Schools and hobby clubs that teach robotics want a small desktop robot arm that a learner can work by hand before writing any code. Each motion needs its own knob, so that the learner feels what one joint does. In the first lesson the learner picks a small piece off the board, turns it over and sets it down elsewhere.

A specialist maker of teaching sets will sell it through dealers at about €100, which leaves about €45 for making it. Dealers keep few spares and have only hand tools, so a failed drive must be replaceable without scrapping the structure. The arm is screwed to a teaching board that is already drilled. Courses are built on the Uno R3 pattern of control board, so the arm must use one. Classrooms also hold many 7 to 12 V adapters, and learners will try them.

| Need | Target or limit |
|---|---|
| Powered motions | five, gripping included, a knob for each |
| Load, held at full reach | 15 g |
| Reach, turning axis to claw tips | at least 135 mm |
| Travel of each motion except gripping | at least 160° |
| Pieces to grip | 5 to 20 mm across |
| Fixing | four M2 screws on a 64 mm circle, inside an 80 mm free circle |
| Mass, arm and controller without adapter | at most 250 g |
| Supply | 5 V, at most 25 W with every drive stalled |
| Adapters with 5.5 × 2.1 mm plugs | must not feed the drives |
| Room | dry, 10 to 35 °C |
| Volume | 300 a year |
| Cost to make | at most €45 |

The designer's answer:

**What 15 g at arm's length asks for**

1. **Load case.** The worst case is the arm level and stretched out. I estimate 54 g of links, servos and claw beyond the shoulder, centred 80 mm out, plus 15 g at 146 mm. That gives (54 × 80 + 15 × 146) g·mm, or 0.064 N m.

2. **Drives: five SG90 micro servos.** Each stalls at 0.137 N m, and I allow half of that, 0.0685 N m, for steady holding. Standard servos of about 55 g would weigh 275 g for five, over the 250 g limit before any structure. One type throughout also means one spare for the dealer.

3. **Direct drive at every joint.** A 2:1 gear stage at the shoulder would double its torque, but would cut the servo's 180° to 90°, below the 160° asked. Moving the elbow servo down and driving through a parallelogram would save only 9 g × 48 mm, or 0.004 N m. At 160° of travel its crank would also stand 10° from dead centre, with 17% of its lever left.

4. **Motions: yaw, shoulder, elbow, wrist roll, claw.** Shoulder and elbow already pitch the claw, but nothing else can turn a piece over about the forearm. The fourth servo therefore rolls.

5. **Lengths.** Shoulder to elbow is 54 mm, elbow to wrist plate 47.8 mm, plate to claw pivot 14.7 mm, and pivot to the farther of the shut tips 35.9 mm. The reach is 152 mm. Longer links would use up the 7% left in the shoulder's holding torque.

**Keeping the load off plastic shafts**

6. **Yaw.** The servo stands in a 60 mm cup between the board's screws. Its case passes through an opening in the floor and ends 0.2 mm above the board, which keeps the arm low. The horn carries the turntable. If the spline took the tilt alone, the 7.8 mm of shaft in its bush would see 0.064 / 0.0078 = 8.2 N. A greased ring of 25.4 to 27 mm radius therefore stands 0.2 mm under the disc. The disc leans 0.4° onto it, and the ring takes about 2.4 N.

7. **Holding down.** A free-standing base would need ballast. Arm and load weigh about 120 g, which at the 30 mm edge resists 3,600 g·mm against 6,500. The missing 97 g would bring the set to about 291 g. Four lugs on the 64 mm circle do the job instead.

8. **Shoulder and elbow.** Each link is a fork, with the horn in one leg and a second bearing in the other. If the arm strikes something while turning, the yaw servo's 0.137 N m twists the shoulder. Over the 29 mm between tower and second bearing that is 4.7 N. Hung on the servo's bush alone, it would be 17.6 N.

9. **Second bearings.** A link turning on a bare screw would work it loose. An M2 × 6 screw therefore clamps a 4 × 3 mm brass sleeve onto a brass insert, and the link turns on the sleeve in a 4.1 mm drilled bore.

10. **Wrist.** Roll has no second bearing. Claw and load bend its shaft with only about 0.011 N m, and an outer bearing would add length and mass where the shoulder can least afford them.

**One servo for two fingers**

11. **Claw.** A second servo would add 9 g at 117 mm, or 0.010 N m, more than the shoulder has left, so teeth on the finger roots turn the follower 1:1. They are module 0.6, 20 to the circle, at 12.1 mm centres. At stall, half the torque crosses them: 0.0685 / 0.006 = 11.4 N, or 11.4 / (4.6 × 0.6 × 0.32) = 13 MPa at the tooth root. With the follower alone blocked, all of it crosses, for 26 MPa. Solid PLA breaks near 50 MPa; the teeth's life under repeated stalls is to be tested. At the holding torque each tip presses with 0.0685 / 2 / 0.0355 = 0.96 N. With friction of 0.3 on two faces that holds 0.58 N on a thin piece, against a 0.15 N load. The jaw faces toe in by 6°. Straight ones would splay about 17° a side on a 20 mm piece, and so ask for a friction of tan 17° = 0.31. Toed in, they splay 11° at their middle and 14° at their rear end, which asks for 0.19 to 0.25. At worst √(0.3² − 0.25²) = 0.17 is left for the load, or 2 × 0.17 × 0.96 = 0.33 N.

**Knobs, current and wrong plugs**

12. **Controller.** A shield plugs onto the Uno-pattern board and carries six potentiometers in two rows of three. The sixth channel is spare. Five stalled servos of 5 Ω, behind 0.08 Ω of cord, jack and fuse, draw 5 / 1.08 = 4.6 A. With 0.1 A for logic that is 4.7 A, or 24 W. The servo jack has a 2.5 mm pin, which a 5.5 × 2.1 mm plug can't enter. It is the only inlet, because a screw terminal would accept any wires, even from a socket for 2.1 mm plugs. A 5 A fuse and a block against reversed supply sit on the shield's underside. So does the diode that feeds the logic, because a 2.1 mm plug still fits the control board's own jack, and the diode keeps that supply from the drives.

13. **Leads.** No joint turns more than 180°, so the 250 mm servo leads hang in open loops. The base's 8.6 mm hole and the forearm's 8.2 × 3.6 mm slot pass the 2.54 × 7.8 mm plugs.

**Making 300 a year**

Seven moulds at an assumed €2,000 each would add €47 to every set in the first year, more than the whole cost aim. The structure is therefore filament-printed in PLA, which softens near 55 °C, well above the room.

- Base: floor down, so that the thrust ring is a top face and can be ironed smooth.
- Turntable: disc down, so that its running face comes off the bed.
- Upper arm and forearm: lying flat, so that bending runs along the layers.
- Wrist bracket: shelf down, servo pocket open upward.
- Fingers: flat and solid, with narrow beads for the teeth.
- Bores for horn hubs (6.9 mm), sleeves (4.1 mm) and the claw servo's tower (11.9 mm): drilled after printing.
- Shield: two-layer FR4, etched and soldered.
- Bought: servos with horns and leads, screws, sleeves, inserts, control board, potentiometers, knobs, connectors, and the shield's fuse, MOSFET, diode, surge clamp and capacitors (the last two not in the model yet).

**Order of assembly**

1. Press horns and inserts into their links.
2. Thread the yaw lead through the wall, lower the servo beside its seat, slide it 5 mm across and screw its ears.
3. Grease the ring, fit the turntable and drive its horn screw, which the shoulder servo later covers.
4. Put the shoulder servo into the upper arm's fork and screw it to the horn. Lower both, the servo between the cheeks and the fork outside them, then drive the ear screw through the window and fit sleeve and idler screw.
5. Fit the elbow and roll servos to the forearm, then join it to the upper arm in the same way.
6. Screw on the wrist bracket, slide in the claw servo and screw its ears, then mesh and fasten the fingers.
7. Solder the shield, plug it onto the board and connect the leads.

Service runs backwards. The yaw servo comes out only after the upper arm and turntable, and the roll servo only after the claw servo, which covers the bracket's horn screw.

**Check against the brief**

| Target | Verdict |
|---|---|
| Five motions with knobs | five servos and their knobs are there; the board's program that links them isn't written yet, and must be before release |
| 15 g at full reach | not yet shown: by estimate 0.064 of 0.0685 N m; with only 7% in hand, masses and servo heating to be tested |
| Reach | met, 150 mm at the nearer tip |
| Travel | met, 180° at each of the four joints; with the upper arm low, the board stops the elbow sooner |
| Pieces 5 to 20 mm | opening met, up to 66 mm at the tips, and force met by estimate; a 20 mm piece asks for a friction of up to 0.25 against 0.3; grip there to be tested |
| Fixing | met, 64 mm circle, 69.6 mm across the lugs against 80 mm |
| Mass | met by estimate, 194 g |
| Supply | 24 W at the nominal 5 Ω a servo; the spread between servos could use up the rest, so to be tested |
| Wrong plugs | met at the shield's jack, its only inlet, by the 2.5 mm pin, and at the control board's by the logic diode |
| Uno R3 pattern | met, the shield's 32 pins fit its sockets |
| Room | 35 °C is 20 °C under PLA's softening point, but a loaded servo adds 2.5 W beside it; heat there and creep of the press fits to be tested, with PETG if it nears 55 °C |
| 300 a year | no moulds needed; printing hours a set, and so the number of printers, to be worked out |
| Cost | not costed; printing, one servo type and the plug-on shield serve it, but all must be priced against €45 before release |
| Drive replaceable with hand tools | met, all five come out with a cross-head driver and a 1.5 mm hex key |

Trade-offs and open points:

- The jaws swing, so a 20 mm cube is pinched at its rear edges and may swivel, or slip forward if its friction is under 0.25. That grip is to be tested.
- The follower has 0.2 mm of end float, so its tip can droop about 0.2 / 9.6 × 36 = 0.75 mm.
- The claw servo slides by hand into a bore 0.1 mm wider than its tower, and two ear screws hold it to the shelf. A tight bore would call for a small vice at each change. The close one lets the distance between the toothed roots vary by 0.05 mm either way, and the follower's bore adds as much, so the mesh is to be tested.
- A sixth servo on the spare channel would take the supply to about 5.6 A, or 28 W, if all six stalled. That breaks the 25 W limit, so the sixth header must come off the shield.
- The control board lies bare on the bench, and the only stop is pulling the plug. It needs an insulating tray, and the maker is still to be asked about a stop switch.

design.py (build123d, millimetres) builds the pieces and their assembly, and ends with product, the parts list, where each made piece names the folder of its shop programs. Its other words: bodies: what moves as one, the first standing still; joins: how the copies of a body hold; joints: a tree, each at 0 in the pose drawn; holds_by: the pair that keeps a setting, or hand, or load; couples: gears, screws, belts and cables; cables: drawn only; order: each copy with the way it comes from, and how far; show: about six seconds of the product at work; stands: false if it is held, hung or bolted down; mounted: what a wall, door or bench holds; carries: the load of its use; yearly: how many are made in a year; spec: the ratings, loads, sizes and flows of such a product; drives: what moves each axis; tools: tool points with their payload. Part 1 of 2:

FILE: design.py
"""Five-servo printed desktop arm with its knob controller."""

import functools
import math

from build123d import *


# ---- Pose, degrees
LUG_ANGLE = -22
SHOULDER_RISE = 60  # upper arm above level
ELBOW_BEND = 67
WRIST_ROLL = -11
DRIVEN_OPEN, FOLLOWER_OPEN = 52, 30  # each finger, out from straight ahead; so meshed, they shut near the arm's middle plane
SERVO_TRAVEL = 180
CLAW_TRAVEL = 60
CLAW_TAKE_UP = 0.5  # the claw shuts so much further to take up the teeth's backlash; its tips then just meet, and its servo rests
POT_TRAVEL = 300

# ---- SG90 micro servo: shaft on z, underside at z = 0, lead toward +x
SERVO_WIDTH = 12.2
SERVO_NEAR, SERVO_FAR = 5.9, -16.7  # ends of the case
SERVO_MID = (SERVO_NEAR + SERVO_FAR) / 2
SERVO_TOP = 23
SERVO_CORNER, SERVO_SEAMS, SEAM = 0.8, (4.2, 15.6), 0.2
CASE_SCREW_INSET, CASE_SCREW_HEAD = 1.5, 1.8
COVER_CROSS, CROSS_LINE = (15, 7.5), (0.4, 0.1)  # the diagonal lines on the bottom cover: their field, and their width and depth
EAR_UNDER, EAR_TOP = 16.4, 18.7
EAR_SPAN, EAR_PITCH, EAR_HOLE, EAR_SLOT = 32.2, 27.8, 2.2, 1.1
NEAR_EAR, FAR_EAR = SERVO_MID + EAR_PITCH / 2, SERVO_MID - EAR_PITCH / 2
TOWER_D, TOWER_TOP = 11.8, 27
BUMP_D, BUMP_X, BUMP_TOP = 5.6, -6, 26
SPLINE_TEETH, SPLINE_D, SPLINE_ROOT, SPLINE_TOP = 20, 4.8, 4.4, 29.8
OUTPUT_GEAR_D, OUTPUT_GEAR_Z, SHAFT_HOLE_DEPTH = 9.6, (23.2, 25.8), 5.5
LEAD_Z = 4.2
CORE_D = 1.1  # one of the three cores of its flat lead
SPLINE_LEAD_IN = 0.3  # on the spline's end and in the horn's socket
STALL_TORQUE, SERVO_SPEED = 0.137, 600  # N m, and degrees a second unloaded, at 4.8 V
STALL_OHMS = 5  # stalled or starting: 1 A with the full 5 V at its plug
SUPPLY_VOLTS, SUPPLY_AMPS = 5, 5  # the wall adapter's rating

# ---- Horn, in the servo's coordinates
HUB_D, HUB_UNDER = 7, 27.6
HORN_UNDER, HORN_TOP = 30.2, 31.7
HORN_LENGTH, HORN_TIP_D = 15, 4
HORN_HOLES, HORN_HOLE_PITCH, HORN_HOLE_D = 6, 2, 1
HORN_SCREW_Z = 30.4

# ---- Fits of the prints
RUN = 0.3  # between faces that move
END_GAP = 0.2  # at a thrust face: one that backs a press fit, and the shelf over the follower finger
SEAT = 0.15  # a side, round a servo
KEY_FIT = 0.1  # a side, round a horn's arm; pockets print 0.1 to 0.2 narrower, so it pushes home
TIGHT = 0.1  # a bore that grips a horn's hub is drilled so much under it
TOWER_BORE_D = TOWER_D + 0.1  # drilled; the claw servo slides into it by hand
LEAD_IN, BED_CHAMFER, BLEND = 0.3, 0.2, 0.8
SCREW_D, PILOT_D, FREE_D = 2, 1.7, 2.3
SCREW_LENGTH, HORN_SCREW_LENGTH = 8, 5
TAPPING_HEAD_D, PAN_HEAD_D, HEAD_HEIGHT = 3.8, 4, 1.6
PILOT_DEPTH = 6.5
POCKET_SPARE = 0.6  # a horn's pocket runs on past its tip
THRUST_COLLAR_D = 11  # on a link's face toward its servo's tower
LINK_FACE = TOWER_TOP + 0.6  # a driven link's face toward its servo
LINK_THICK = 4.4  # a driven link, at its horn

# ---- Axles of the shoulder, the elbow and the follower finger: an M2 screw clamps a smooth sleeve onto a heat-set insert, and the link turns on the sleeve
SLEEVE_D, SLEEVE_BORE, SLEEVE_LENGTH = 4, 2.2, 3
JOURNAL_D = SLEEVE_D + 0.1  # drilled
INSERT_D, INSERT_LENGTH = 3, 3
AXLE_SCREW_LENGTH = SLEEVE_LENGTH + INSERT_LENGTH
CAP_HEAD_D, CAP_HEAD_HEIGHT, CAP_KEY, CAP_KEY_DEPTH = 3.8, 2, 1.5, 1.1  # ISO 4762, at the shoulder and the elbow
HEAD_COLLAR_D, HEAD_COLLAR_THICK = 6, 0.5  # the follower hangs on this collar of its screw

# ---- Base
BASE_D, BASE_HEIGHT = 60, 27.2
BASE_WALL, BASE_FLOOR = 2, 1.6
RIM_WIDTH, RIM_HEIGHT, RIM_GAP = 4.6, 2.4, 0.6
LAND_WIDTH = 1.6  # the greased thrust ring that the disc leans on, at the rim's inner edge
CRADLE_LENGTH, CRADLE_WIDTH = 34, 16
POST_EDGE, NOTCH_HALF, NOTCH_TOP, SIDE_ENTRY = 2.6, 2.5, 5.6, 5  # the lead's way past and under the near post
LUGS, LUG_CIRCLE, LUG_HOLE = 4, 64, 2.5  # for M2 screws into a bench
LUG_WIDTH, LUG_REACH, LUG_HEIGHT, LUG_CORNER = 6, 34.8, 2.6, 2
CABLE_HOLE_D, CABLE_HOLE_Z = 8.6, 8.5  # passes the lead's plug, 8.2 across its corners

# ---- Turntable
DISC_UNDER = BASE_HEIGHT + RIM_GAP
DISC_TOP = DISC_UNDER + LINK_THICK
DISC_HOLE_D, DISC_HOLE_X, DISC_EDGE = 5, 22.5, 0.5
SHOULDER_Z = 56
CHEEK_WIDTH, HORN_CHEEK_THICK, IDLER_CHEEK_THICK = 19.5, 4, 4.2
TALL_CHEEK_ABOVE, TALL_CHEEK_CORNER = 5, 7
SHORT_CHEEK_BELOW, SHORT_CHEEK_CORNER = 4, 4
WINDOW_D, WINDOW_Z = 9.5, 39

# ---- Across the shoulder and the elbow (y); both joints share these
FORK_HALF = 20.2
HORN_LEG_IN = FORK_HALF - LINK_THICK
SERVO_Y = HORN_LEG_IN - LINK_FACE
IDLER_CHEEK_IN = SERVO_Y - RUN
IDLER_CHEEK_OUT = IDLER_CHEEK_IN - IDLER_CHEEK_THICK
IDLER_LEG_IN = IDLER_CHEEK_OUT - RUN
HORN_CHEEK_OUT = HORN_LEG_IN - RUN
HORN_CHEEK_IN = HORN_CHEEK_OUT - HORN_CHEEK_THICK
BLOCK_Y = SERVO_Y + EAR_TOP
LINK_DEPTH, FORK_TAIL, FORK_CORNER, CROSS_WALL = 12, 7.5, 5.5, 3.5

# ---- Upper arm
UPPER_ARM = 54
UPPER_FORK = 23
RIB_X = (27, 30)
ACCESS_D = 6

# ---- Forearm
FORE_FORK = 19
PRONG_END, PRONG_HALF, PRONG_CORNER = 36.6, 16.3, 1.5
PRONG_MID_Y = -1
SLOT_LENGTH, SLOT_HEIGHT = 8.2, 3.6  # passes the lead's plug
LEAD_GROOVE_WIDTH, LEAD_GROOVE_DEPTH = 4, 1.5
ROLL_Y = PRONG_MID_Y + SERVO_MID
WRIST_X = PRONG_END - EAR_UNDER + LINK_FACE

# ---- Wrist bracket: roll axis on x, back of the plate at x = 0
PLATE_THICK, PLATE_LENGTH, PLATE_TOP = 5, 42, 8.8
GROOVE_WIDTH, GROOVE_DEPTH = 3.6, 1.5
SHELF_REACH, SHELF_LENGTH, SHELF_MID_Y, SHELF_TOP = 23, 34, -1.5, -6.7
CLAW_X = 14.7
CLAW_SERVO_Z = SHELF_TOP + EAR_TOP
FINGER_Z = CLAW_SERVO_Z - LINK_FACE
SHELF_UNDER = FINGER_Z + END_GAP
CAP_FLOOR = CLAW_SERVO_Z - SERVO_TOP - SEAT

# ---- Fingers: pivot on z, upper face at z = 0, jaw toward -y
MODULE, TEETH, PRESSURE_ANGLE, BACKLASH = 0.6, 20, 20, 0.06
GEAR_CENTRES = MODULE * TEETH + 0.1  # with the print's clearance; the contact ratio is 1.2 under load, with the claw servo at the far side of its bore
ROOT_FILLET = 0.35 * MODULE
TOOTHED_ARC = (125, 325)
FINGER_THICK = 4.6
FINGER_LENGTH, FINGER_BACK, FINGER_HEEL, JAW_Y, TIP_RADIUS = 35.5, 10.2, -3.4, -5.4, 14.5
SERRATIONS, SERRATION_PITCH, SERRATION_DEPTH = 6, 2, 0.7
JAW_TOE = 6  # degrees that the jaw's face turns in, about its foremost groove, so that the tips meet at the same angle as straight jaws
NOTCH_Y, CUSP_X, CUSP_Y, CUSP_WIDTH = -2, 15, -3.8, 1
FINGER_HORN_ANGLE = 26
PIVOT_BORE_D, PIVOT_BORE_DEPTH = 7, FINGER_THICK + END_GAP - SLEEVE_LENGTH
DRIVEN_Y = SHELF_MID_Y - SERVO_MID
FOLLOWER_Y = DRIVEN_Y - GEAR_CENTRES

# ---- Controller, in the Uno R3's coordinates: USB end at x = 0, analogue edge at y = 0
CONTROLLER_AT, CONTROLLER_ANGLE = (-78, -31.5), -87.5
PITCH, PIN, PIN_GRIP, PIN_HOLE = 2.54, 0.64, 0.6, 1.0
BOARD_THICK, TAIL = 1.6, 1.6
UNO_LENGTH, UNO_WIDTH, BOARD_CORNER = 68.58, 53.34, 0.8
UNO_NOSE = [(66.04, 0), (66.04, 2.54), (UNO_LENGTH, 5.08), (UNO_LENGTH, 37.85), (66.04, 40.39), (66.04, 51.82), (64.52, UNO_WIDTH)]
NOSE_HOLES, BACK_HOLES, MOUNT_HOLE_D = [(66.04, 7.62), (66.04, 35.56)], [(13.97, 2.54), (15.24, 50.8)], 3.2
STRIPS = {"power": (27.94, 2.54, 8), "analogue": (50.8, 2.54, 6), "low": (45.72, 50.8, 8), "high": (18.8, 50.8, 10)}  # first pin and pin count
ICSP_AT = (64.9, 27.94)
SOCKET_HEIGHT, SPACER_HEIGHT, PIN_LONG, PIN_SHORT = 8.5, 2.5, 6, 2.6
SHIELD_Z = BOARD_THICK + SOCKET_HEIGHT + SPACER_HEIGHT
SHIELD_TOP = SHIELD_Z + BOARD_THICK
SHIELD_BACK = 4
CHANNELS = 6
HEADER_X, HEADER_Y, HEADER_PITCH = 19.6, 22.6, 3 * PITCH
PLUG_HEIGHT = 14
JACK_AT, JACK_PINS, JACK_SLOT = (14, 19.5), [(0, 0, 0), (-6, 0, 0), (-3, -4.7, 90)], (1, 3)  # DC-005
POWER_JACK_PIN, MAIN_JACK_PIN = 2.5, 2  # for 5.5 x 2.5 and 5.5 x 2.1 plugs: the Uno's 7 to 12 V plug doesn't enter the shield's jack
LEG_HOLE = 1.3
FUSE_AT, BLOCK_AT, DIODE_AT = (20, 32), (30, 32), (40, 32)  # on the shield's underside
CRYSTAL_AT = (54, 28)
UNO_JACK_AT, USB_AT, USB_SIZE = (10.4, 7.6), (1.8, 38.1), (16.2, 12, 10.6)  # USB type B
UNO_PARTS = {
    "processor": ((50, 16), (7, 7, 1.2)),
    "USB bridge": ((22, 36), (10, 4, 1.6)),
    "regulator": ((6, 18), (6.5, 3.5, 1.7)),
    "reset button": ((5, 49), (6, 6, 2.5)),
}
UNO_CAPACITORS, CAPACITOR_D, CAPACITOR_HEIGHT = [(18, 9), (25, 9)], 6.3, 5.4

# ---- WH148 potentiometer: shaft on z, back of the can at z = 0, legs toward -y
POT_X, POT_PITCH, POT_INSET, POT_HEIGHT = 17, 18.5, 13.6, 11.6
POT_D, CAN_DEPTH, WAFER_THICK, LEG_PITCH, LEG_THICK = 16.4, 5.3, 1.2, 5, 0.4
WAFER_TOP = CAN_DEPTH + WAFER_THICK
BUSH_D, BUSH_SHOULDER_D, BUSH_TOP = 7, 11, 15
POT_SHAFT_D, POT_SHAFT_TOP, KNURL_LENGTH, KNURL_TEETH, KNURL_ROOT = 6, 23.5, 7, 18, 5.4
TAB_ANGLES, TAB_WIDTH, TAB_INSIDE = (-25, 25, 155, 205), 2, 7.6
RIVET_D, RIVET_Y = 2, -9.4
KNOB_D, KNOB_LENGTH, KNOB_Z, KNOB_SHELL, KNOB_TIGHT = 14.6, 16, 10, 0.7, 0.08
KNOB_SKIRT, SKIRT_RIBS, KNOB_CAP, FLUTE_PAIRS, FLUTE_SPREAD = 4.6, 48, 2.2, 8, 12

STANDING = (Align.CENTER, Align.CENTER, Align.MIN)
HANGING = (Align.CENTER, Align.CENTER, Align.MAX)

# ---- Servos, in the coordinates of the link that carries them
BASE_SERVO = Pos(0, 0, DISC_UNDER - LINK_FACE) * Rot(0, 0, 90)
SHOULDER_SERVO = Location(Plane((0, SERVO_Y, SHOULDER_Z), x_dir=(0, 0, 1), z_dir=(0, 1, 0)))
ELBOW_SERVO = Location(Plane((UPPER_ARM, SERVO_Y, 0), x_dir=(1, 0, 0), z_dir=(0, 1, 0)))
ROLL_SERVO = Location(Plane((PRONG_END - EAR_UNDER, ROLL_Y, 0), x_dir=(0, -1, 0), z_dir=(1, 0, 0)))
CLAW_SERVO = Location(Plane((CLAW_X, DRIVEN_Y, CLAW_SERVO_Z), x_dir=(0, 1, 0), z_dir=(0, 0, -1)))

# ---- Horns, in the coordinates of the link that they drive
DISC_HORN = Pos(0, 0, DISC_UNDER - LINK_FACE)
FORK_HORN = Location(Plane((0, SERVO_Y, 0), x_dir=(1, 0, 0), z_dir=(0, 1, 0)))
PLATE_HORN = Location(Plane((-LINK_FACE, 0, 0), x_dir=(0, 1, 0), z_dir=(1, 0, 0)))
FINGER_HORN = Pos(0, 0, LINK_FACE) * Rot(0, 0, FINGER_HORN_ANGLE) * Rot(180, 0, 0)

# ---- Places on the controller
MID_Y = UNO_WIDTH / 2
STRIP_PINS = {name: [(x + k * PITCH, y) for k in range(count)] for name, (x, y, count) in STRIPS.items()}
HEADERS = [(HEADER_X + k * HEADER_PITCH, HEADER_Y) for k in range(CHANNELS)]
HEADER_PINS = [(x, y + k * PITCH) for x, y in HEADERS for k in (-1, 0, 1)]
ICSP_PINS = [(ICSP_AT[0] + i * PITCH / 2, ICSP_AT[1] + k * PITCH) for i in (-1, 1) for k in (-1, 0, 1)]
POTS = [(POT_X + k * POT_PITCH, way) for way in (-1, 1) for k in range(CHANNELS // 2)]  # x, and the side that the shaft points to
LEG_INSET = POT_INSET + CAN_DEPTH - LEG_THICK / 2
POT_LEGS = [(x + k * LEG_PITCH, MID_Y + way * LEG_INSET) for x, way in POTS for k in (-1, 0, 1)]


def polar(radius, angle):
    return radius * math.cos(math.radians(angle)), radius * math.sin(math.radians(angle))


def side(y):
    """A sketch plane for a link's side view; it extrudes toward -y."""
    return Plane.XZ.offset(-y)


def span(x0, x1, y0, y1, corner=0, mode=Mode.ADD):
    """A rectangle from edge to edge, in the open sketch."""
    with Locations(((x0 + x1) / 2, (y0 + y1) / 2)):
        if corner:
            RectangleRounded(abs(x1 - x0), abs(y1 - y0), corner, mode=mode)
        else:
            Rectangle(abs(x1 - x0), abs(y1 - y0), mode=mode)


def screw_hole(place, d=PILOT_D, depth=PILOT_DEPTH):
    """A hole with a lead-in, down from a place, in the open part."""
    with Locations(place):
        CounterSinkHole(d / 2, d / 2 + LEAD_IN, depth, counter_sink_angle=90)


def blend(part, corners):
    """Rounds the upright edges of the open part that stand at these places."""
    fillet([e for e in part.edges().filter_by(Axis.Z) if any(math.dist((e.center().X, e.center().Y), c) < 0.01 for c in corners)], BLEND)


def star(teeth, outer, root):
    """A straight knurl or spline."""
    with BuildSketch() as s:
        Polygon(*[polar((root if k % 2 else outer) / 2, 180 * k / teeth) for k in range(2 * teeth)], align=None)
    return s.sketch


def horn_outline(arms, grow=0, spare=0):
    hub, tip = HUB_D / 2 + grow, HORN_TIP_D / 2 + grow
    tangent = math.degrees(math.acos((hub - tip) / HORN_LENGTH))
    length, tip = HORN_LENGTH + spare, tip - spare * (hub - tip) / HORN_LENGTH
    a, b = polar(hub, tangent), polar(tip, tangent)
    with BuildSketch() as s:
        Circle(hub)
        with PolarLocations(0, arms):
            Polygon((a[0], -a[1]), (length + b[0], -b[1]), (length + b[0], b[1]), a, align=None)
        with PolarLocations(length, arms):
            Circle(tip)
    return s.sketch


@functools.cache
def horn_seat(arms, thick=LINK_THICK):
    """The room for a horn in a link: its arm keys the link and bears on the pocket's floor, and a drilled bore grips its hub all round."""
    outside = LINK_FACE + thick
    with BuildPart() as p:
        extrude(Pos(0, 0, HORN_UNDER) * horn_outline(arms, KEY_FIT, POCKET_SPARE), outside - HORN_UNDER)
        extrude(Pos(0, 0, outside) * horn_outline(arms, KEY_FIT + LEAD_IN, POCKET_SPARE), -LEAD_IN, taper=45)
        with Locations((0, 0, TOWER_TOP)):
            Cylinder((HUB_D - TIGHT) / 2, HORN_UNDER - TOWER_TOP, align=STANDING)
    return p.part


@functools.cache
def thrust_collar():
    """It faces the servo's tower, so that the link is shut in between the tower and the horn's arm"""
    height = LINK_FACE - TOWER_TOP - END_GAP
    with BuildPart() as p:
        with Locations((0, 0, LINK_FACE)):
            Cone(THRUST_COLLAR_D / 2 - height, THRUST_COLLAR_D / 2, height, align=HANGING)
    return p.part


@functools.cache
def tower_seat():
    """The room for an SG90's gear tower in a horn-side cheek."""
    with BuildPart() as p:
        with Locations((0, 0, SERVO_TOP)):
            Cylinder(TOWER_D / 2 + RUN, LINK_FACE - SERVO_TOP - RUN / 2, align=STANDING)
        with BuildSketch(Plane.XY.offset(SERVO_TOP)):
            SlotCenterPoint((BUMP_X / 2, 0), (BUMP_X, 0), BUMP_D + 2 * SEAT)
        extrude(amount=BUMP_TOP + SEAT - SERVO_TOP)
    return p.part


def fork(length):
    """The rear of both arm links: a horn leg, an idler leg and the wall between them."""
    with BuildPart() as p:
        with BuildSketch(side(FORK_HALF)) as s:
            span(-FORK_TAIL, length, -LINK_DEPTH / 2, LINK_DEPTH / 2)
            fillet(s.vertices().group_by(Axis.X)[0], FORK_CORNER)
        extrude(amount=2 * FORK_HALF)
        with BuildSketch():
            span(-FORK_TAIL, length - CROSS_WALL, IDLER_LEG_IN, HORN_LEG_IN)
        extrude(amount=LINK_DEPTH, both=True, mode=Mode.SUBTRACT)
        inside = p.edges().filter_by(lambda e: e.center().X < 0 and -FORK_HALF + 1 < e.center().Y < FORK_HALF - 1 and e.bounding_box().size.Y < 1)
        chamfer(inside, LEAD_IN)
        blend(p, [(length - CROSS_WALL, IDLER_LEG_IN), (length - CROSS_WALL, HORN_LEG_IN), (length, -FORK_HALF), (length, FORK_HALF)])
        add(FORK_HORN * thrust_collar())
        add(FORK_HORN * horn_seat(1), mode=Mode.SUBTRACT)
        screw_hole(side(-FORK_HALF), JOURNAL_D, IDLER_LEG_IN + FORK_HALF + RUN)
    return p.part


# ======== Printed pieces


def make_base():
    outer, inner, land = BASE_D / 2, BASE_D / 2 - BASE_WALL, BASE_D / 2 - RIM_WIDTH
    rim = BASE_HEIGHT - RIM_HEIGHT
    ear_z, seat = BASE_SERVO.position.Z + EAR_UNDER, SERVO_WIDTH / 2 + SEAT
    with BuildPart() as p:
        with BuildSketch(Plane.XZ):
            Polygon((0, 0), (outer, 0), (outer, BASE_HEIGHT), (land, BASE_HEIGHT), (land, rim), (inner, rim - 1.5 * (inner - land)), (inner, BASE_FLOOR), (0, BASE_FLOOR), align=None)
            # The horn sets the disc's height, and the thrust ring stands one layer clear, so that the horn's screw can't draw the disc onto it.
            # When the arm reaches out, the disc leans on the ring, which then takes the tilting moment off the servo's shaft
            span(land, land + LAND_WIDTH, BASE_HEIGHT, DISC_UNDER - END_GAP)
        revolve()
        with BuildSketch():
            with PolarLocations(0, LUGS):
                span(inner - 1, LUG_REACH, -LUG_WIDTH / 2, LUG_WIDTH / 2, LUG_CORNER)
            Circle(inner + 0.5, mode=Mode.SUBTRACT)
            with PolarLocations(LUG_CIRCLE / 2, LUGS):
                Circle(LUG_HOLE / 2, mode=Mode.SUBTRACT)
        extrude(amount=LUG_HEIGHT)
        # Cradle, open on one side: the SG90 goes down beside its seat and slides across, its lead passing under the near post
        with BuildSketch():
            with Locations((0, SERVO_MID)):
                RectangleRounded(CRADLE_WIDTH, CRADLE_LENGTH, 2)
        extrude(amount=ear_z)
        with BuildSketch():
            span(-seat, seat + SIDE_ENTRY, SERVO_FAR - SEAT, SERVO_NEAR + SEAT)
        extrude(amount=ear_z, mode=Mode.SUBTRACT)
        with BuildSketch(side(CRADLE_LENGTH / 2)):
            Polygon(
                (-NOTCH_HALF, BASE_FLOOR), (CRADLE_WIDTH, BASE_FLOOR), (CRADLE_WIDTH, ear_z), (POST_EDGE, ear_z),
                (POST_EDGE, NOTCH_TOP + NOTCH_HALF + POST_EDGE), (-NOTCH_HALF, NOTCH_TOP), align=None,
            )
        extrude(amount=CRADLE_LENGTH / 2, mode=Mode.SUBTRACT)
        top = p.edges().filter_by_position(Axis.Z, ear_z - 0.1, ear_z + 0.1)
        chamfer(top.filter_by_position(Axis.Y, SERVO_FAR - RUN, SERVO_NEAR + RUN).filter_by_position(Axis.X, -seat - 0.1, seat), LEAD_IN)
        for ear in (NEAR_EAR, FAR_EAR):
            screw_hole(BASE_SERVO * Pos(ear, 0, EAR_UNDER))
        with BuildSketch(side(outer)):
            with Locations((0, CABLE_HOLE_Z)):
                Circle(CABLE_HOLE_D / 2)
        extrude(amount=2 * BASE_WALL, mode=Mode.SUBTRACT)
    return p.part


def make_turntable():
    half = CHEEK_WIDTH / 2
    with BuildPart() as p:
        with BuildSketch(Plane.XY.offset(DISC_UNDER)):
            Circle(BASE_D / 2)
            with PolarLocations(DISC_HOLE_X, 2):
                Circle(DISC_HOLE_D / 2, mode=Mode.SUBTRACT)
        extrude(amount=LINK_THICK)
        chamfer(p.edges().group_by(Axis.Z)[0].sort_by(SortBy.RADIUS)[-1], BED_CHAMFER)
        fillet(p.edges().group_by(Axis.Z)[-1].sort_by(SortBy.RADIUS)[-1], DISC_EDGE)
        add(DISC_HORN * horn_seat(2), mode=Mode.SUBTRACT)
        # Idler cheek; the driver reaches the servo's ear screw through its window
        with BuildSketch(side(IDLER_CHEEK_IN)) as s:
            span(-half, half, DISC_TOP, SHOULDER_Z + TALL_CHEEK_ABOVE)
            fillet(s.vertices().group_by(Axis.Y)[-1], TALL_CHEEK_CORNER)
            with Locations((0, WINDOW_Z)):
                Circle(WINDOW_D / 2, mode=Mode.SUBTRACT)
        extrude(amount=IDLER_CHEEK_THICK)
        screw_hole(Pos(0, 0, SHOULDER_Z) * Location(side(IDLER_CHEEK_OUT)), INSERT_D, IDLER_CHEEK_THICK + RUN)
        # Horn-side cheek, and the block for the SG90's lower ear
        with BuildSketch(side(HORN_CHEEK_OUT)) as s:
            span(-half, half, DISC_TOP, SHOULDER_Z - SHORT_CHEEK_BELOW)
            fillet(s.vertices().group_by(Axis.Y)[-1], SHORT_CHEEK_CORNER)
        extrude(amount=HORN_CHEEK_THICK)
        with BuildSketch(side(HORN_CHEEK_IN)):
            span(-half, half, DISC_TOP, SHOULDER_Z + SERVO_FAR - SEAT)
        extrude(amount=HORN_CHEEK_IN - BLOCK_Y)
        chamfer(p.edges().filter_by(Axis.X).filter_by_position(Axis.Y, BLOCK_Y - 0.1, BLOCK_Y + 0.1).sort_by(Axis.Z)[-1], LEAD_IN)
        add(SHOULDER_SERVO * tower_seat(), mode=Mode.SUBTRACT)
        screw_hole(SHOULDER_SERVO * Pos(FAR_EAR, 0, EAR_TOP) * Rot(180, 0, 0))
    return p.part


def make_upper_arm():
    half = LINK_DEPTH / 2
    with BuildPart() as p:
        add(fork(UPPER_FORK))
        # Idler plate; the driver reaches the servo's ear screw through its hole
        with BuildSketch(side(IDLER_CHEEK_IN)):
            span(UPPER_FORK, UPPER_ARM, -half, half)
            with Locations((UPPER_ARM, 0)):
                Circle(half)
            with Locations((UPPER_ARM + FAR_EAR, 0)):
                Circle(ACCESS_D / 2, mode=Mode.SUBTRACT)
        extrude(amount=IDLER_CHEEK_THICK)
        screw_hole(Pos(UPPER_ARM, 0, 0) * Location(side(IDLER_CHEEK_OUT)), INSERT_D, IDLER_CHEEK_THICK + RUN)
        # Horn-side plate, rib, and the block for the SG90's lower ear
        with BuildSketch():
            span(UPPER_FORK, UPPER_ARM - SHORT_CHEEK_BELOW, HORN_CHEEK_IN, HORN_CHEEK_OUT)
            span(*RIB_X, IDLER_CHEEK_IN, HORN_CHEEK_IN)
            span(RIB_X[1], UPPER_ARM + SERVO_FAR - SEAT, BLOCK_Y, HORN_CHEEK_IN)
        extrude(amount=half, both=True)
        chamfer(p.edges().filter_by(Axis.Z).filter_by_position(Axis.Y, BLOCK_Y - 0.1, BLOCK_Y + 0.1).sort_by(Axis.X)[-1], LEAD_IN)
        window = [(x, y) for x in (UPPER_FORK, RIB_X[0]) for y in (IDLER_CHEEK_IN, HORN_CHEEK_IN)]
        blend(p, [*window, (RIB_X[1], IDLER_CHEEK_IN), (UPPER_FORK, IDLER_CHEEK_OUT), (UPPER_FORK, HORN_CHEEK_OUT)])
        add(ELBOW_SERVO * tower_seat(), mode=Mode.SUBTRACT)
        screw_hole(ELBOW_SERVO * Pos(FAR_EAR, 0, EAR_TOP) * Rot(180, 0, 0))
    return p.part


def make_forearm():
    half, pocket = LINK_DEPTH / 2, (SERVO_NEAR - SERVO_FAR) / 2 + SEAT
    with BuildPart() as p:
        add(fork(FORE_FORK))
        # Two prongs take the SG90 between them, and its ears on their ends
        with BuildSketch(side(PRONG_MID_Y + PRONG_HALF)) as s:
            span(FORE_FORK, PRONG_END, -half, half)
            fillet(s.vertices().group_by(Axis.X)[-1], PRONG_CORNER)
        extrude(amount=2 * PRONG_HALF)
        with BuildSketch():
            span(FORE_FORK, PRONG_END, PRONG_MID_Y - pocket, PRONG_MID_Y + pocket)
        extrude(amount=half, both=True, mode=Mode.SUBTRACT)
        mouth = p.edges().filter_by_position(Axis.X, PRONG_END - PRONG_CORNER, PRONG_END)
        chamfer(mouth.filter_by(lambda e: abs(abs(e.center().Y - PRONG_MID_Y) - pocket) < 0.1), LEAD_IN)
        blend(p, [(FORE_FORK, PRONG_MID_Y - PRONG_HALF), (FORE_FORK, PRONG_MID_Y + PRONG_HALF)])
        with BuildSketch(side(PRONG_MID_Y)):
            span(FORE_FORK, FORE_FORK + SLOT_LENGTH, -SLOT_HEIGHT / 2, SLOT_HEIGHT / 2)
        extrude(amount=FORK_HALF, mode=Mode.SUBTRACT)
        # The SG90 comes in from below, and its lead rides up this groove to the slot
        with BuildSketch():
            with Locations((ROLL_SERVO.position.X + LEAD_Z, PRONG_MID_Y - pocket)):
                Rectangle(LEAD_GROOVE_WIDTH, 2 * LEAD_GROOVE_DEPTH)
        extrude(amount=-half, mode=Mode.SUBTRACT)
        for ear in (NEAR_EAR, FAR_EAR):
            screw_hole(ROLL_SERVO * Pos(ear, 0, EAR_UNDER))
    return p.part


def make_wrist_bracket():
    with BuildPart() as p:
        with BuildSketch(side(PLATE_LENGTH / 2)):
            span(0, PLATE_THICK, SHELF_UNDER, PLATE_TOP)
            span(PLATE_THICK - GROOVE_DEPTH, PLATE_THICK, -GROOVE_WIDTH / 2, GROOVE_WIDTH / 2, mode=Mode.SUBTRACT)
        extrude(amount=PLATE_LENGTH)
        add(PLATE_HORN * thrust_collar())
        add(PLATE_HORN * horn_seat(2, PLATE_THICK), mode=Mode.SUBTRACT)
        with BuildSketch(Plane.XY.offset(SHELF_UNDER)):
            span(PLATE_THICK, SHELF_REACH, SHELF_MID_Y - SHELF_LENGTH / 2, SHELF_MID_Y + SHELF_LENGTH / 2)
        extrude(amount=SHELF_TOP - SHELF_UNDER)
        # The SG90's ears are screwed to the shelf, and a drilled bore, close round its tower, sets the distance between the toothed roots
        with BuildSketch(Plane.XY.offset(CAP_FLOOR)):
            with Locations((CLAW_X, SHELF_MID_Y)):
                Rectangle(SERVO_WIDTH + 2 * SEAT, SERVO_NEAR - SERVO_FAR + 2 * SEAT)
        extrude(amount=SHELF_TOP - CAP_FLOOR, mode=Mode.SUBTRACT)
        chamfer(p.faces().filter_by(Plane.XY).filter_by_position(Axis.Z, SHELF_TOP - 0.1, SHELF_TOP + 0.1)[0].inner_wires()[0].edges(), LEAD_IN)
        with Locations((CLAW_X, DRIVEN_Y, CAP_FLOOR)):
            Hole(TOWER_BORE_D / 2, CAP_FLOOR - SHELF_UNDER)
        with BuildSketch(Plane.XY.offset(CAP_FLOOR)):
            with Locations((CLAW_X, DRIVEN_Y + BUMP_X)):
                Circle(BUMP_D / 2 + SEAT)
        extrude(amount=SERVO_TOP - BUMP_TOP, mode=Mode.SUBTRACT)
        screw_hole(Pos(CLAW_X, FOLLOWER_Y, SHELF_UNDER) * Rot(180, 0, 0), INSERT_D, CAP_FLOOR - SHELF_UNDER)
        for ear in (NEAR_EAR, FAR_EAR):
            screw_hole(CLAW_SERVO * Pos(ear, 0, EAR_TOP) * Rot(180, 0, 0))
    return p.part


def tooth():
    """One involute tooth, on +x."""
    pitch = MODULE * TEETH / 2
    base, root, tip = pitch * math.cos(math.radians(PRESSURE_ANGLE)), pitch - 1.25 * MODULE, pitch + MODULE
    involute = lambda r: math.tan(math.acos(base / r)) - math.acos(base / r)
    half = lambda r: math.degrees((math.pi * MODULE / 2 - BACKLASH) / (2 * pitch) + involute(pitch) - involute(r))
    flank = [polar(r, half(r)) for r in (base, (base + tip) / 2, tip)]
    other = [(x, -y) for x, y in flank]
    foot = (root - MODULE, flank[0][1])
    with BuildSketch() as s:
        with BuildLine():
            ThreePointArc(*flank)
            Line(flank[-1], other[-1])
            ThreePointArc(*other)
            Polyline(other[0], (foot[0], -foot[1]), foot, flank[0])
        make_face()
    return s.sketch


def finger_outline(tooth_at):
    """A curved jaw on a toothed root, with one tooth at that angle."""
    root, step = MODULE * (TEETH / 2 - 1.25), 360 / TEETH
    throat = polar(root, TOOTHED_ARC[1] + step / 2)
    toe = SERRATION_PITCH / 2 * math.tan(math.radians(JAW_TOE))
    jaw = [(FINGER_LENGTH - k * SERRATION_PITCH / 2, JAW_Y + (k - 1) * toe + k % 2 * SERRATION_DEPTH) for k in range(2 * SERRATIONS + 1)]
    cusp = [(CUSP_X + way * CUSP_WIDTH / 2, CUSP_Y) for way in (1, -1)]
    crown, nose = (FINGER_LENGTH - TIP_RADIUS, FINGER_BACK), (FINGER_LENGTH, FINGER_BACK - TIP_RADIUS)
    teeth = [a for a in (tooth_at % step + k * step for k in range(TEETH)) if TOOTHED_ARC[0] < a < TOOTHED_ARC[1]]
    with BuildSketch() as s:
        with BuildLine():
            Polyline(throat, (FINGER_HEEL, 0), (FINGER_HEEL, FINGER_BACK), crown)
            RadiusArc(crown, nose, TIP_RADIUS)
            Polyline(nose, *jaw)
            ThreePointArc(jaw[-1], ((jaw[-1][0] + cusp[0][0]) / 2, NOTCH_Y), cusp[0])
            Line(*cusp)
            ThreePointArc(cusp[1], ((cusp[1][0] + throat[0]) / 2, NOTCH_Y), throat)
        make_face()
        Circle(root)
        with Locations(*[Rot(0, 0, a) for a in teeth]):
            add(tooth())
        feet = s.vertices().filter_by(lambda v: abs(math.hypot(v.X, v.Y) - root) < 0.001)
        fillet(feet.filter_by(lambda v: any(math.dist((v.X, v.Y), polar(root, a)) < MODULE for a in teeth)), ROOT_FILLET)
    return s.sketch


def make_driven_finger():
    with BuildPart() as p:
        extrude(finger_outline(270 - DRIVEN_OPEN), FINGER_THICK, dir=(0, 0, -1))
        add(FINGER_HORN * horn_seat(1, FINGER_THICK), mode=Mode.SUBTRACT)
    return p.part


def make_follower_finger():
    with BuildPart() as p:
        extrude(finger_outline(270 - FOLLOWER_OPEN + 180 / TEETH), FINGER_THICK, dir=(0, 0, -1))
        mirror(about=Plane.XZ, mode=Mode.REPLACE)
        with Locations(Pos(0, 0, -FINGER_THICK) * Rot(180, 0, 0)):
            Hole(PIVOT_BORE_D / 2, PIVOT_BORE_DEPTH)
        CounterSinkHole(JOURNAL_D / 2, JOURNAL_D / 2 + BED_CHAMFER, SLEEVE_LENGTH, counter_sink_angle=90)
    return p.part


# ======== The knob shield, bare


def board_outline(back):
    """The Uno R3's outline, from its nose back to that x."""
    with BuildSketch() as s:
        Polygon((back, 0), *UNO_NOSE, (back, UNO_WIDTH), align=None)
        fillet(s.vertices(), BOARD_CORNER)
    return s.sketch


def make_shield():
    with BuildPart() as p:
        with BuildSketch():
            add(board_outline(SHIELD_BACK))
            with Locations(*NOSE_HOLES):
                Circle(MOUNT_HOLE_D / 2, mode=Mode.SUBTRACT)
            with Locations(*sum(STRIP_PINS.values(), []), *HEADER_PINS, *ICSP_PINS):
                Circle(PIN_HOLE / 2, mode=Mode.SUBTRACT)
            with Locations(*POT_LEGS):
                Circle(LEG_HOLE / 2, mode=Mode.SUBTRACT)
            with Locations(*[Pos(JACK_AT[0] + x, JACK_AT[1] + y) * Rot(0, 0, turn + 90) for x, y, turn in JACK_PINS]):
                SlotOverall(JACK_SLOT[1], JACK_SLOT[0], mode=Mode.SUBTRACT)
        extrude(amount=BOARD_THICK)
    return p.part


# ======== Bought: servos, horns and screws


def cross_recess(place, size, depth):
    with Locations(place):
        for turn in (0, 90):
            Box(size, size / 4, depth, rotation=(0, 0, turn), align=HANGING, mode=Mode.SUBTRACT)


def make_servo_case():
    half, corner, inset = SERVO_WIDTH / 2, SERVO_CORNER, CASE_SCREW_INSET
    with BuildPart() as p:
        with BuildSketch():
            span(SERVO_FAR, SERVO_NEAR, -half, half, corner)
        extrude(amount=SERVO_TOP)
        chamfer(p.edges().group_by(Axis.Z)[0], 0.3)
        for z in SERVO_SEAMS:
            with BuildSketch(Plane.XY.offset(z)):
                span(SERVO_FAR - 1, SERVO_NEAR + 1, -half - 1, half + 1)
                span(SERVO_FAR + SEAM, SERVO_NEAR - SEAM, SEAM - half, half - SEAM, corner, Mode.SUBTRACT)
            extrude(amount=SEAM / 2, both=True, mode=Mode.SUBTRACT)
        with BuildSketch(Plane.XY.offset(EAR_UNDER)):
            with Locations((SERVO_MID, 0)):
                RectangleRounded(EAR_SPAN, SERVO_WIDTH, corner)
                with PolarLocations(EAR_PITCH / 2, 2):
                    Circle(EAR_HOLE / 2, mode=Mode.SUBTRACT)
                    span(0, EAR_SPAN - EAR_PITCH, -EAR_SLOT / 2, EAR_SLOT / 2, mode=Mode.SUBTRACT)
        extrude(amount=EAR_TOP - EAR_UNDER)
        with Locations((0, 0, EAR_TOP)):
            Cylinder(TOWER_D / 2, TOWER_TOP - EAR_TOP, align=STANDING)
        chamfer(p.edges().group_by(Axis.Z)[-1], 0.4)
        with Locations((BUMP_X, 0, SERVO_TOP)):
            Cylinder(BUMP_D / 2, BUMP_TOP - SERVO_TOP, align=STANDING)
        with Locations((0, 0, TOWER_TOP)):
            Hole(SPLINE_D / 2 + 0.03, TOWER_TOP - EAR_TOP)
        with Locations((0, 0, OUTPUT_GEAR_Z[0] - 0.05)):
            Cylinder(OUTPUT_GEAR_D / 2 + 0.2, OUTPUT_GEAR_Z[1] - OUTPUT_GEAR_Z[0] + 0.1, align=STANDING, mode=Mode.SUBTRACT)
        # Lead exit, and the heads of the four case screws
        with Locations((SERVO_NEAR, 0, LEAD_Z)):
            Box(2, 3 * CORE_D + 0.5, CORE_D + 0.4, mode=Mode.SUBTRACT)
        heads = [Pos(x, y, 0) for x in (SERVO_FAR + inset, SERVO_NEAR - inset) for y in (inset - half, half - inset)]
        with BuildSketch():
            with Locations(*heads):
                Circle(CASE_SCREW_HEAD / 2 + SEAM)
                Circle(CASE_SCREW_HEAD / 2, mode=Mode.SUBTRACT)
        extrude(amount=0.8, mode=Mode.SUBTRACT)
        for head in heads:
            cross_recess(head * Rot(180, 0, 0), 1.2, 0.5)
        with BuildSketch():
            with Locations((SERVO_MID, 0)):
                for way in (1, -1):
                    Rectangle(math.hypot(*COVER_CROSS), CROSS_LINE[0], rotation=way * math.degrees(math.atan2(COVER_CROSS[1], COVER_CROSS[0])))
        extrude(amount=CROSS_LINE[1], mode=Mode.SUBTRACT)
    return p.part


def make_servo_output():
    with BuildPart() as p:
        with Locations((0, 0, EAR_TOP + 0.5)):
            Cylinder(SPLINE_D / 2, TOWER_TOP - EAR_TOP - 0.5, align=STANDING)
        with Locations((0, 0, OUTPUT_GEAR_Z[0])):
            Cylinder(OUTPUT_GEAR_D / 2, OUTPUT_GEAR_Z[1] - OUTPUT_GEAR_Z[0], align=STANDING)
        extrude(Pos(0, 0, TOWER_TOP) * star(SPLINE_TEETH, SPLINE_D, SPLINE_ROOT), SPLINE_TOP - TOWER_TOP)
        with BuildSketch(Plane.XZ):
            Polygon((SPLINE_D / 2 - SPLINE_LEAD_IN, SPLINE_TOP), (SPLINE_D / 2 + SPLINE_LEAD_IN, SPLINE_TOP - 2 * SPLINE_LEAD_IN), (SPLINE_D, SPLINE_TOP), align=None)
        revolve(mode=Mode.SUBTRACT)
        with Locations((0, 0, SPLINE_TOP)):
            Hole(SCREW_D / 2, SHAFT_HOLE_DEPTH)
    return p.part


def horn(arms):
    with BuildPart() as p:
        with Locations((0, 0, HUB_UNDER)):
            Cylinder(HUB_D / 2, HORN_UNDER - HUB_UNDER, align=STANDING)
        chamfer(p.edges().group_by(Axis.Z)[0], LEAD_IN)
        extrude(Pos(0, 0, HORN_UNDER) * horn_outline(arms), HORN_TOP - HORN_UNDER)
        extrude(Pos(0, 0, HUB_UNDER) * star(SPLINE_TEETH, SPLINE_D, SPLINE_ROOT), SPLINE_TOP - HUB_UNDER, mode=Mode.SUBTRACT)
        with Locations((0, 0, HUB_UNDER)):
            Cone(SPLINE_ROOT / 2 + SPLINE_LEAD_IN, SPLINE_ROOT / 2 - SPLINE_LEAD_IN, 2 * SPLINE_LEAD_IN, align=STANDING, mode=Mode.SUBTRACT)
        with Locations((0, 0, HORN_TOP)):
            CounterBoreHole(FREE_D / 2, SPLINE_D / 2, HORN_TOP - HORN_SCREW_Z, HORN_TOP - HUB_UNDER)
        with Locations(*[(way * (HORN_LENGTH - k * HORN_HOLE_PITCH), 0, HORN_TOP) for way in (1, -1)[:arms] for k in range(HORN_HOLES)]):
            Hole(HORN_HOLE_D / 2, HORN_TOP - HORN_UNDER)
    return p.part


def make_single_horn():
    return horn(1)


def make_double_horn():
    return horn(2)


def pan_screw(length, head_d, point):
    r, tip = SCREW_D / 2, SCREW_D / 2 - min(point, 0.8)
    with BuildPart() as p:
        with BuildSketch(Plane.XZ) as s:
            Polygon((0, -length), (tip, -length), (r, point - length), (r, 0), (head_d / 2, 0), (head_d / 2, HEAD_HEIGHT), (0, HEAD_HEIGHT), align=None)
            fillet(s.vertices().group_by(Axis.X)[-1].sort_by(Axis.Y)[-1], 0.8)
        revolve()
        cross_recess(Pos(0, 0, HEAD_HEIGHT), 2, 0.9)
    return p.part


def make_tapping_screw():
    return pan_screw(SCREW_LENGTH, TAPPING_HEAD_D, 0.8 * SCREW_D)


def make_pivot_screw():
    with BuildPart() as p:
        add(pan_screw(AXLE_SCREW_LENGTH, PAN_HEAD_D, 0.25))
        Cylinder(HEAD_COLLAR_D / 2, HEAD_COLLAR_THICK, align=STANDING)
    return p.part


def make_idler_screw():
    with BuildPart() as p:
        Cylinder(CAP_HEAD_D / 2, CAP_HEAD_HEIGHT, align=STANDING)
        chamfer(p.edges().group_by(Axis.Z)[-1], 0.2)
        Cylinder(SCREW_D / 2, AXLE_SCREW_LENGTH, align=HANGING)
        chamfer(p.edges().group_by(Axis.Z)[0], 0.25)
        with BuildSketch(Plane.XY.offset(CAP_HEAD_HEIGHT)):
            RegularPolygon(CAP_KEY / 2, 6, major_radius=False)
        extrude(amount=-CAP_KEY_DEPTH, mode=Mode.SUBTRACT)
    return p.part


def make_axle_sleeve():
    with BuildPart() as p:
        Cylinder(SLEEVE_D / 2, SLEEVE_LENGTH, align=STANDING)
        chamfer(p.edges().filter_by(GeomType.CIRCLE), 0.1)
        Hole(SLEEVE_BORE / 2)
    return p.part


def make_axle_insert():
    with BuildPart() as p:
        Cylinder(INSERT_D / 2, INSERT_LENGTH, align=HANGING)
        Hole(SCREW_D / 2)
    return p.part


def make_horn_screw():
    return pan_screw(HORN_SCREW_LENGTH, PAN_HEAD_D, 0.25)


# ======== Bought: main board, connectors, potentiometers and knobs


def make_main_board():
    with BuildPart() as p:
        with BuildSketch():
            add(board_outline(0))
            with Locations(*NOSE_HOLES, *BACK_HOLES):
                Circle(MOUNT_HOLE_D / 2, mode=Mode.SUBTRACT)
            with Locations(*ICSP_PINS):
                Rectangle(PIN, PIN, mode=Mode.SUBTRACT)
        extrude(amount=BOARD_THICK)
        # It stands on the solder tails of its sockets
        with BuildSketch():
            with Locations(*sum(STRIP_PINS.values(), [])):
                Rectangle(PIN, PIN)
        extrude(amount=-TAIL)
        with Locations((0, 0, BOARD_THICK)):
            for place, size in UNO_PARTS.values():
                with Locations(place):
                    Box(*size, align=STANDING)
            with Locations(*UNO_CAPACITORS):
                Cylinder(CAPACITOR_D / 2, CAPACITOR_HEIGHT, align=STANDING)
    return p.part


def socket_strip(count):
    with BuildPart() as p:
        Box(count * PITCH, PITCH, SOCKET_HEIGHT, align=STANDING)
        with BuildSketch(Plane.XY.offset(SOCKET_HEIGHT)):
            with GridLocations(PITCH, PITCH, count, 1):
                Rectangle(PIN_GRIP, PIN_GRIP)
        extrude(amount=-PIN_LONG - 0.5, mode=Mode.SUBTRACT)
    return p.part


def make_socket_6():
    return socket_strip(6)


def make_socket_8():
    return socket_strip(8)


def make_socket_10():
    return socket_strip(10)


def pin_spacer(along, across=1):
    """The plastic body of a 2.54 mm pin header."""
    with BuildPart() as p:
        with BuildSketch():
            with GridLocations(PITCH, PITCH, along, across):
                with BuildSketch(mode=Mode.PRIVATE) as cell:
                    Rectangle(PITCH, PITCH)
                    chamfer(cell.vertices(), 0.35)
                add(cell.sketch)
                Rectangle(PIN_GRIP, PIN_GRIP, mode=Mode.SUBTRACT)
        extrude(amount=SPACER_HEIGHT)
    return p.part


def make_strip_6():
    return pin_spacer(6)


def make_strip_8():
    return pin_spacer(8)


def make_strip_10():
    return pin_spacer(10)


def make_servo_header():
    return pin_spacer(1, 3)


def make_icsp_header():
    return pin_spacer(2, 3)


def square_pin(short):
    with BuildPart() as p:
        with Locations((0, 0, -short)):
            Box(PIN, PIN, short + SPACER_HEIGHT + PIN_LONG, align=STANDING)
        chamfer(p.edges().group_by(Axis.Z)[-1], 0.4, 0.15)
    return p.part


def make_header_pin():
    return square_pin(PIN_SHORT)


def make_icsp_pin():
    return square_pin(BOARD_THICK + TAIL)

def make_lead_plug():
    with BuildPart() as p:
        Box(PITCH, 3 * PITCH + 0.2, PLUG_HEIGHT, align=STANDING)
        with BuildSketch():
            with GridLocations(PITCH, PITCH, 1, 3):
                Rectangle(PIN_GRIP, PIN_GRIP)
        extrude(amount=PIN_LONG + 0.5, mode=Mode.SUBTRACT)
        with BuildSketch(Plane.XY.offset(PLUG_HEIGHT)):
            with GridLocations(PITCH, PITCH, 1, 3):
                Rectangle(1.8, 1.9)
        extrude(amount=-3, mode=Mode.SUBTRACT)
        # Windows of the contacts' latches
        with BuildSketch(Plane.YZ.offset(-PITCH / 2)):
            with Locations((0, 5)), GridLocations(PITCH, PITCH, 3, 1):
                Rectangle(1.5, 4)
        extrude(amount=0.3, mode=Mode.SUBTRACT)
    return p.part


def barrel_jack(centre_pin, pins):
    """DC-005: the mouth toward -x, the centre contact's pin at the origin."""
    mouth, back, flange, width, height, axis = -13.7, 0.8, 3.5, 9, 11, 6.3
    with BuildPart() as p:
        with BuildSketch(Plane.YZ.offset(mouth)):
            span(-width / 2, width / 2, 0, height, 0.4)
        extrude(amount=flange)
        with BuildSketch(Plane.YZ.offset(mouth + flange)):
            span(-width / 2, width / 2, 0, axis)
            with Locations((0, axis)):
                Circle(4.1)
        extrude(amount=back - mouth - flange)
        with BuildSketch(Plane.YZ.offset(mouth)):
            with Locations((0, axis)):
                Circle(3.15)
                Circle(centre_pin / 2, mode=Mode.SUBTRACT)
        extrude(amount=9.5, mode=Mode.SUBTRACT)
        for x, y, turn in pins:
            with Locations(Pos(x, y, -PIN_SHORT) * Rot(0, 0, turn)):
                Box(0.5, 2.2, PIN_SHORT + 4, align=STANDING)
    return p.part


def make_power_jack():
    return barrel_jack(POWER_JACK_PIN, JACK_PINS)


def make_main_jack():
    return barrel_jack(MAIN_JACK_PIN, [])


def make_usb_socket():
    with BuildPart() as p:
        Box(*USB_SIZE, align=STANDING)
        with BuildSketch(Plane.YZ.offset(-USB_SIZE[0] / 2)) as s:
            span(-4.25, 4.25, 1.4, 9.2)
            chamfer(s.vertices().group_by(Axis.Y)[-1], 1.4)
            span(-2.8, 2.8, 3.7, 6.9, mode=Mode.SUBTRACT)
        extrude(amount=8.9, mode=Mode.SUBTRACT)
    return p.part


def make_crystal():
    with BuildPart() as p:
        with BuildSketch():
            SlotOverall(11, 4.2, rotation=90)
        extrude(amount=3.6)
        fillet(p.edges().group_by(Axis.Z)[-1], 0.5)
    return p.part


def surface_part(length, width, height):
    """A surface-mounted part, hanging under the shield."""
    with BuildPart() as p:
        Box(length, width, height, align=HANGING)
        chamfer(p.edges().group_by(Axis.Z)[0], 0.2)
    return p.part


def make_fuse():
    return surface_part(6.1, 2.7, 2.7)


def make_reverse_block():
    return surface_part(5, 4, 1.6)


def make_logic_diode():
    return surface_part(4.3, 2.6, 2.2)


def make_pot_can():
    with BuildPart() as p:
        Cylinder(POT_D / 2, CAN_DEPTH, align=STANDING)
        fillet(p.edges().group_by(Axis.Z)[0], 1)
        with Locations((-POT_D / 2, -1.5, 0)):
            Box(2, 2.4, 2.6, align=STANDING, mode=Mode.SUBTRACT)
        # Four tabs are folded over the wafer and the front plate
        with BuildSketch(Plane.XY.offset(CAN_DEPTH - 1)):
            with Locations(*[Rot(0, 0, a) for a in TAB_ANGLES]):
                span(TAB_INSIDE, POT_D / 2 + 0.2, -TAB_WIDTH / 2, TAB_WIDTH / 2)
        extrude(amount=WAFER_THICK + 2.4)
    return p.part


def make_pot_wafer():
    with BuildPart() as p:
        with BuildSketch(Plane.XY.offset(CAN_DEPTH)):
            Circle(POT_D / 2)
            span(-7.5, 7.5, 0.4 - POT_HEIGHT, -4, 0.8)
            Circle(POT_SHAFT_D / 2 + 0.05, mode=Mode.SUBTRACT)
            with Locations(*[Rot(0, 0, a) for a in TAB_ANGLES]):
                span(TAB_INSIDE, POT_D, -TAB_WIDTH / 2, TAB_WIDTH / 2, mode=Mode.SUBTRACT)
            with Locations((0, RIVET_Y)), GridLocations(LEG_PITCH, 1, 3, 1):
                Circle(RIVET_D / 2, mode=Mode.SUBTRACT)
        extrude(amount=WAFER_THICK)
    return p.part


def make_pot_leg():
    """A strip, riveted to the wafer, with a shoulder that stands on the shield."""
    with BuildPart() as p:
        with BuildSketch(Plane.XY.offset(CAN_DEPTH - LEG_THICK)):
            span(-1.4, 1.4, -POT_HEIGHT, -POT_D / 2 - 0.1, 0.5)
            span(-0.5, 0.5, -POT_HEIGHT - PIN_SHORT, -POT_HEIGHT)
        extrude(amount=LEG_THICK)
        with Locations((0, RIVET_Y, CAN_DEPTH)):
            Cylinder(RIVET_D / 2, WAFER_THICK, align=STANDING)
        with Locations((0, RIVET_Y, WAFER_TOP)):
            Cylinder(1.4, 0.3, align=STANDING)
            Hole(0.6, 2)
    return p.part


def make_pot_bush():
    bore, collar, plate, shoulder = POT_SHAFT_D / 2 + 0.03, WAFER_TOP + 0.8, WAFER_TOP + 1, WAFER_TOP + 2.1
    with BuildPart() as p:
        with BuildSketch(Plane.XZ):
            Polygon(
                (bore, collar), (bore + 1, collar), (bore + 1, WAFER_TOP), (TAB_INSIDE, WAFER_TOP), (TAB_INSIDE, plate), (BUSH_SHOULDER_D / 2, plate),
                (BUSH_SHOULDER_D / 2, shoulder), (BUSH_D / 2, shoulder), (BUSH_D / 2, BUSH_TOP), (bore, BUSH_TOP), align=None,
            )
        revolve()
    return p.part


def make_pot_shaft():
    with BuildPart() as p:
        with Locations((0, 0, CAN_DEPTH + 0.1)):
            Cylinder(POT_SHAFT_D / 2, POT_SHAFT_TOP - KNURL_LENGTH - CAN_DEPTH - 0.1, align=STANDING)
        with Locations((0, 0, WAFER_TOP + 0.05)):
            Cylinder(POT_SHAFT_D / 2 + 0.9, 0.7, align=STANDING)
        extrude(Pos(0, 0, POT_SHAFT_TOP) * star(KNURL_TEETH, POT_SHAFT_D, KNURL_ROOT), -KNURL_LENGTH)
    return p.part


def make_knob():
    r, top = KNOB_D / 2, KNOB_Z + KNOB_LENGTH
    with BuildPart() as p:
        with Locations((0, 0, KNOB_Z + KNOB_SKIRT)):
            Cylinder(r, KNOB_LENGTH - KNOB_SKIRT, align=STANDING)
        chamfer(p.edges().group_by(Axis.Z)[-1], 0.8)
        extrude(Pos(0, 0, KNOB_Z) * star(SKIRT_RIBS, KNOB_D - 0.02, KNOB_D - 0.2), KNOB_SKIRT)
        with BuildSketch(Plane.XZ):
            with Locations((r, KNOB_Z + KNOB_SKIRT), (r, top - KNOB_CAP)):
                Rectangle(0.6, 0.4)
        revolve(mode=Mode.SUBTRACT)
        with BuildSketch(Plane.XY.offset(KNOB_Z + KNOB_SKIRT)):
            for start in (-FLUTE_SPREAD / 2, FLUTE_SPREAD / 2):
                with PolarLocations(r + 0.2, FLUTE_PAIRS, start):
                    Circle(0.48)
        extrude(amount=KNOB_LENGTH - KNOB_SKIRT - KNOB_CAP, mode=Mode.SUBTRACT)
        with Locations((0, 0, KNOB_Z)):
            Cylinder(r - KNOB_SHELL, KNOB_LENGTH - KNOB_SHELL, align=STANDING, mode=Mode.SUBTRACT)
    return p.part


def make_knob_core():
    r, rim = KNOB_D / 2 - KNOB_SHELL + KNOB_TIGHT / 2, KNOB_Z - 1
    with BuildPart() as p:
        with Locations((0, 0, rim)):
            Cylinder(r, KNOB_Z + KNOB_LENGTH - KNOB_SHELL - rim, align=STANDING)
            Cylinder(BUSH_D / 2 + 1, POT_SHAFT_TOP - KNURL_LENGTH - rim, align=STANDING, mode=Mode.SUBTRACT)
        extrude(Pos(0, 0, POT_SHAFT_TOP) * star(KNURL_TEETH, POT_SHAFT_D - KNOB_TIGHT, KNURL_ROOT - KNOB_TIGHT), -KNURL_LENGTH, mode=Mode.SUBTRACT)
    return p.part


# ======== The links in the pose

BASE = Rot(0, 0, LUG_ANGLE)
UPPER = Pos(0, 0, SHOULDER_Z) * Rot(0, -SHOULDER_RISE, 0)
FORE = UPPER * Pos(UPPER_ARM, 0, 0) * Rot(0, ELBOW_BEND, 0)
WRIST = FORE * Pos(WRIST_X, ROLL_Y, 0) * Rot(WRIST_ROLL, 0, 0)
DRIVEN = WRIST * Pos(CLAW_X, DRIVEN_Y, FINGER_Z) * Rot(0, 0, DRIVEN_OPEN)
FOLLOWER = WRIST * Pos(CLAW_X, FOLLOWER_Y, FINGER_Z) * Rot(0, 0, -FOLLOWER_OPEN)
UNO = Pos(*CONTROLLER_AT, TAIL) * Rot(0, 0, CONTROLLER_ANGLE) * Pos(-UNO_LENGTH / 2, -MID_Y, 0)

SERVOS = [BASE * BASE_SERVO, SHOULDER_SERVO, UPPER * ELBOW_SERVO, FORE * ROLL_SERVO, WRIST * CLAW_SERVO]
HORNS = [DISC_HORN, UPPER * FORK_HORN, FORE * FORK_HORN, WRIST * PLATE_HORN, DRIVEN * FINGER_HORN]
EAR_SCREWS = [
    *[SERVOS[0] * Pos(ear, 0, EAR_TOP) for ear in (NEAR_EAR, FAR_EAR)],
    *[servo * Pos(FAR_EAR, 0, EAR_UNDER) * Rot(180, 0, 0) for servo in SERVOS[1:3]],
    *[SERVOS[3] * Pos(ear, 0, EAR_TOP) for ear in (NEAR_EAR, FAR_EAR)],
    *[SERVOS[4] * Pos(ear, 0, EAR_UNDER) * Rot(180, 0, 0) for ear in (NEAR_EAR, FAR_EAR)],
]
# Each axle's seat, with z pointing out of its insert
AXLES = [*(link * Location(side(IDLER_CHEEK_OUT)) for link in (UPPER, FORE)), WRIST * Pos(CLAW_X, FOLLOWER_Y, SHELF_UNDER) * Rot(180, 0, 0)]
POT_PLACES = [UNO * Location(Plane((x, MID_Y + way * POT_INSET, SHIELD_TOP + POT_HEIGHT), x_dir=(-way, 0, 0), z_dir=(0, way, 0))) for x, way in POTS]
PLUGS = [UNO * Pos(x, y, SHIELD_TOP + SPACER_HEIGHT) for x, y in HEADERS[: len(SERVOS)]]


def strip_place(name, z):
    x, y, count = STRIPS[name]
    return UNO * Pos(x + (count - 1) * PITCH / 2, y, z)


if __name__ == "__main__":
    servo_case, servo_output, single_horn, double_horn = make_servo_case(), make_servo_output(), make_single_horn(), make_double_horn()
    tapping_screw, horn_screw, pin, icsp_pin = make_tapping_screw(), make_horn_screw(), make_header_pin(), make_icsp_pin()
    socket_8, strip_8, servo_header, lead_plug = make_socket_8(), make_strip_8(), make_servo_header(), make_lead_plug()
    pot_can, pot_wafer, pot_leg, pot_bush, pot_shaft = make_pot_can(), make_pot_wafer(), make_pot_leg(), make_pot_bush(), make_pot_shaft()
    knob, knob_core = make_knob(), make_knob_core()
    axle_insert, axle_sleeve, idler_screw = make_axle_insert(), make_axle_sleeve(), make_idler_screw()
    strip_z = SHIELD_Z - SPACER_HEIGHT
    assembly = Compound(children=[
        BASE * make_base(),  # Base-1
        Pos() * make_turntable(),  # Turntable-1
        UPPER * make_upper_arm(),  # Upper arm-1
        FORE * make_forearm(),  # Forearm-1
        WRIST * make_wrist_bracket(),  # Wrist bracket-1
        DRIVEN * make_driven_finger(),  # Driven finger-1
        FOLLOWER * make_follower_finger(),  # Follower finger-1
        *[place * servo_case for place in SERVOS],  # Servo case
        *[place * servo_output for place in HORNS],  # Servo output
        *[HORNS[k] * double_horn for k in (0, 3)],  # Double horn
        *[HORNS[k] * single_horn for k in (1, 2, 4)],  # Single horn
        *[place * Pos(0, 0, HORN_SCREW_Z) * horn_screw for place in HORNS],  # Horn screw
        *[place * tapping_screw for place in EAR_SCREWS],  # Ear screw
